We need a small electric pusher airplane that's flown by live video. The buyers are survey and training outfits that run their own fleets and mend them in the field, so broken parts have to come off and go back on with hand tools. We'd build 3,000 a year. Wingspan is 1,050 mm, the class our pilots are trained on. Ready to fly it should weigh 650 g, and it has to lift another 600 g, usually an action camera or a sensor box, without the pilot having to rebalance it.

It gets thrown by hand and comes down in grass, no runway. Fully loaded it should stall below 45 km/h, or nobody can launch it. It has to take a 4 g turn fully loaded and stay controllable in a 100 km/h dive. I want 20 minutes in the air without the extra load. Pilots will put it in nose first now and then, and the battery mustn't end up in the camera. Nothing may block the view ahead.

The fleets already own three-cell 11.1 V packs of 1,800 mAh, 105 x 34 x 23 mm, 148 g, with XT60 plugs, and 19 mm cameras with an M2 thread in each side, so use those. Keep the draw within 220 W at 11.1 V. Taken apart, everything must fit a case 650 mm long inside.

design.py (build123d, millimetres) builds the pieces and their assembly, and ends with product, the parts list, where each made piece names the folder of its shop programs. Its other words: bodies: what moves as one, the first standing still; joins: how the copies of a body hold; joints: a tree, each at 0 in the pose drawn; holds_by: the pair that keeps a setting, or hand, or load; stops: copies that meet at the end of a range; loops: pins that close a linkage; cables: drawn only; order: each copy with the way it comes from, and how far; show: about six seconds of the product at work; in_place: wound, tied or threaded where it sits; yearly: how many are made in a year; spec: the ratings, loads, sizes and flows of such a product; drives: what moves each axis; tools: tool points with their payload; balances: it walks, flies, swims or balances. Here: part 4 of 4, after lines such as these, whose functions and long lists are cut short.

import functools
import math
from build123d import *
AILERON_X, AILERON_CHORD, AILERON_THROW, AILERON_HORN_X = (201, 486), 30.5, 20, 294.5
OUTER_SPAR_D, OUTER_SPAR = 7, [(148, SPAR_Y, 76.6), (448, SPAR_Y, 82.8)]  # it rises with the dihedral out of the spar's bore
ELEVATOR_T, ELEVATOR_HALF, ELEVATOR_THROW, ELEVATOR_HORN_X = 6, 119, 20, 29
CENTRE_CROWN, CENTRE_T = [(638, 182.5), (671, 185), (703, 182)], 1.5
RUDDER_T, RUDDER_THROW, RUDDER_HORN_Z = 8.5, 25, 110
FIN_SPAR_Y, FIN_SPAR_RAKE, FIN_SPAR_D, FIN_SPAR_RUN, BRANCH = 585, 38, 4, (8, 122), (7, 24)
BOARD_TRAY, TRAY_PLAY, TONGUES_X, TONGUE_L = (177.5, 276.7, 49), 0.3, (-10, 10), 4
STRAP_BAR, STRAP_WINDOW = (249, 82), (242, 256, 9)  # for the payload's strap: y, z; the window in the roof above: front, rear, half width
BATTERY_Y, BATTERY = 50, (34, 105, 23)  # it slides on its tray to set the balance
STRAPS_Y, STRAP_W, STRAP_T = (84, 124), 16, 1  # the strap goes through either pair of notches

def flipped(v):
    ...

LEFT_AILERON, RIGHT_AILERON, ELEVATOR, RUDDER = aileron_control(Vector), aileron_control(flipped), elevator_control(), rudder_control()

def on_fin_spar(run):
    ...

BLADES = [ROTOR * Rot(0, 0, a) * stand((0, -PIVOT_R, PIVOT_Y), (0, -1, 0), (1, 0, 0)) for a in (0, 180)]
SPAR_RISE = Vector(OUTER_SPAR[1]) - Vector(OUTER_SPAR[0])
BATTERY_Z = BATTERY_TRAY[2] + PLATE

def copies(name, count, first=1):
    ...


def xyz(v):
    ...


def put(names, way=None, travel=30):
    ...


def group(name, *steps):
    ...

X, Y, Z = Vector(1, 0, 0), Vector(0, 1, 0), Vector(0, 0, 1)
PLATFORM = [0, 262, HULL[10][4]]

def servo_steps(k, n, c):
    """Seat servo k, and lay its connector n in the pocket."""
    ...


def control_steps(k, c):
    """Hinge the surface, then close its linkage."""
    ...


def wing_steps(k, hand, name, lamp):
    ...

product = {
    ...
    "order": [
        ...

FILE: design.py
        # Phases, antenna and video lead are plugged with the tray at the hatch; the wing and tail leads once it is home
        {"put": ["@boards"], "path": [[0, -TONGUE_L, 0], [0, 0, 7], [0, -102, 0], [0, 0, 55]]},
        put(copies("Tray screw", 2), Z, 45), put([*copies("Lead plug", 2), "Tail lead plug-1"], Z, 45),
        *[step for k, place in enumerate(BLADES, 1)
          for step in (put(f"Blade-{k}", Y, 20), put(f"Blade screw-{k}", Plane(place).x_dir, 20), put(f"Blade nut-{k}", -Plane(place).x_dir, 10))],
        group("fin", put("Fin right-1"),
              group("fin frame", put("Tail socket-1"), put("Socket insert-1", X, 10), put("Boom plug-1", -Y, 35),
                    put("Fin spar-1", on_fin_spar(1) - on_fin_spar(0)), put("Tail saddle-1", Z, 20),
                    put([*copies("Saddle insert", 2), "Tailplane socket-1"], Z, 15)),
              put("@fin frame", X, 15), put("Fin left-1", X, 15), *servo_steps(4, 3, RUDDER), *control_steps(4, RUDDER)),
        put("@fin", Y, 40), put("Tail screw-1", -X, 25),
        group("tailplane", put("Tailplane-1"), put(["Tail stiffener-1", "Tailplane plug-1"], -Z, 15), put("Centre plate-1", Z, 20),
              put(["Servo-3", "Servo arm-3"], ELEVATOR.arm, 20), *control_steps(3, ELEVATOR)),
        put("@tailplane", Z), put(copies("Tailplane screw", 2), Z, 25),
        *wing_steps(1, Vector, "left", "Red"), *wing_steps(2, flipped, "right", "Green"),
        {"put": ["Battery-1"], "path": [[0, 62 - BATTERY_Y, 0], [0, 0, 85]]}, {"put": ["Battery strap-1"], "in_place": "threaded"},
        group("connector", put("Battery socket-1"), put("Battery plug-1", -Y, 20)), put("@connector", Z, 55),
        group("hatch", put("Hatch-1"), put(copies("Magnet", 2, 3), -Z, 35)), put("@hatch", Z, 55),
    ],
    # The check before launch: the blades unfold, the propeller runs, and the surfaces give roll, pitch and yaw
    "show": [
        {"move": {"blade fold 1": 80, "blade fold 2": 80}, "seconds": 0.7},
        {"move": {"propeller": 360, "blade fold 1": 0, "blade fold 2": 0}, "seconds": 0.9},
        {"move": {"propeller": 1080, "left aileron": AILERON_THROW, "right aileron": AILERON_THROW, "rudder": -RUDDER_THROW}, "seconds": 1,
         "steady": True},
        {"move": {"propeller": 1800, "left aileron": -AILERON_THROW, "right aileron": -AILERON_THROW, "rudder": RUDDER_THROW}, "seconds": 1,
         "steady": True},
        {"move": {"propeller": 2520, "left aileron": 0, "right aileron": 0, "rudder": 0, "elevator": ELEVATOR_THROW}, "seconds": 1, "steady": True},
        {"move": {"propeller": 3240, "elevator": -ELEVATOR_THROW}, "seconds": 1, "steady": True},
        {"move": {"propeller": 3600, "elevator": 0}, "seconds": 0.8},
    ],
    # Loads: a blade at full speed, which the other blade balances across the yoke; the payload in the battery bay, on the roof
    # or pulling at its strap bar, and a
    # wing's lift, in a 4 g turn; full elevator at top speed
    "spec": {"size": [1050, 745, 185], "grams": 650, "volts": 11.1, "watts": 220,
             "loads": [{"on": "Blade-1", "newtons": 500, "way": xyz(Plane(BLADES[0]).z_dir), "at": xyz((BLADES[0] * Pos(0, 0, 31)).position)},
                       {"on": "Blade yoke-1", "newtons": 500, "way": xyz(Plane(BLADES[0]).z_dir), "at": xyz(BLADES[0].position)},
                       {"on": "Battery tray-1", "newtons": 30, "way": [0, 0, -1], "at": [0, STRAPS_Y[1] - 11, BATTERY_Z]},
                       {"on": "Pod left-1", "newtons": 24, "way": [0, 0, -1], "at": PLATFORM},
                       {"on": "Strap bar-1", "newtons": 24, "way": [0, 0, 1], "at": [0, STRAP_BAR[0], STRAP_BAR[1] - FIN_SPAR_D / 2]},
                       {"on": "Outer spar-1", "newtons": 25, "way": [0, 0, 1], "at": xyz(Vector(OUTER_SPAR[0]) + SPAR_RISE * 0.3)},
                       {"on": "Centre plate-1", "newtons": 11, "way": [0, 0, -1], "at": [0, *CENTRE_CROWN[1]]}]},
}
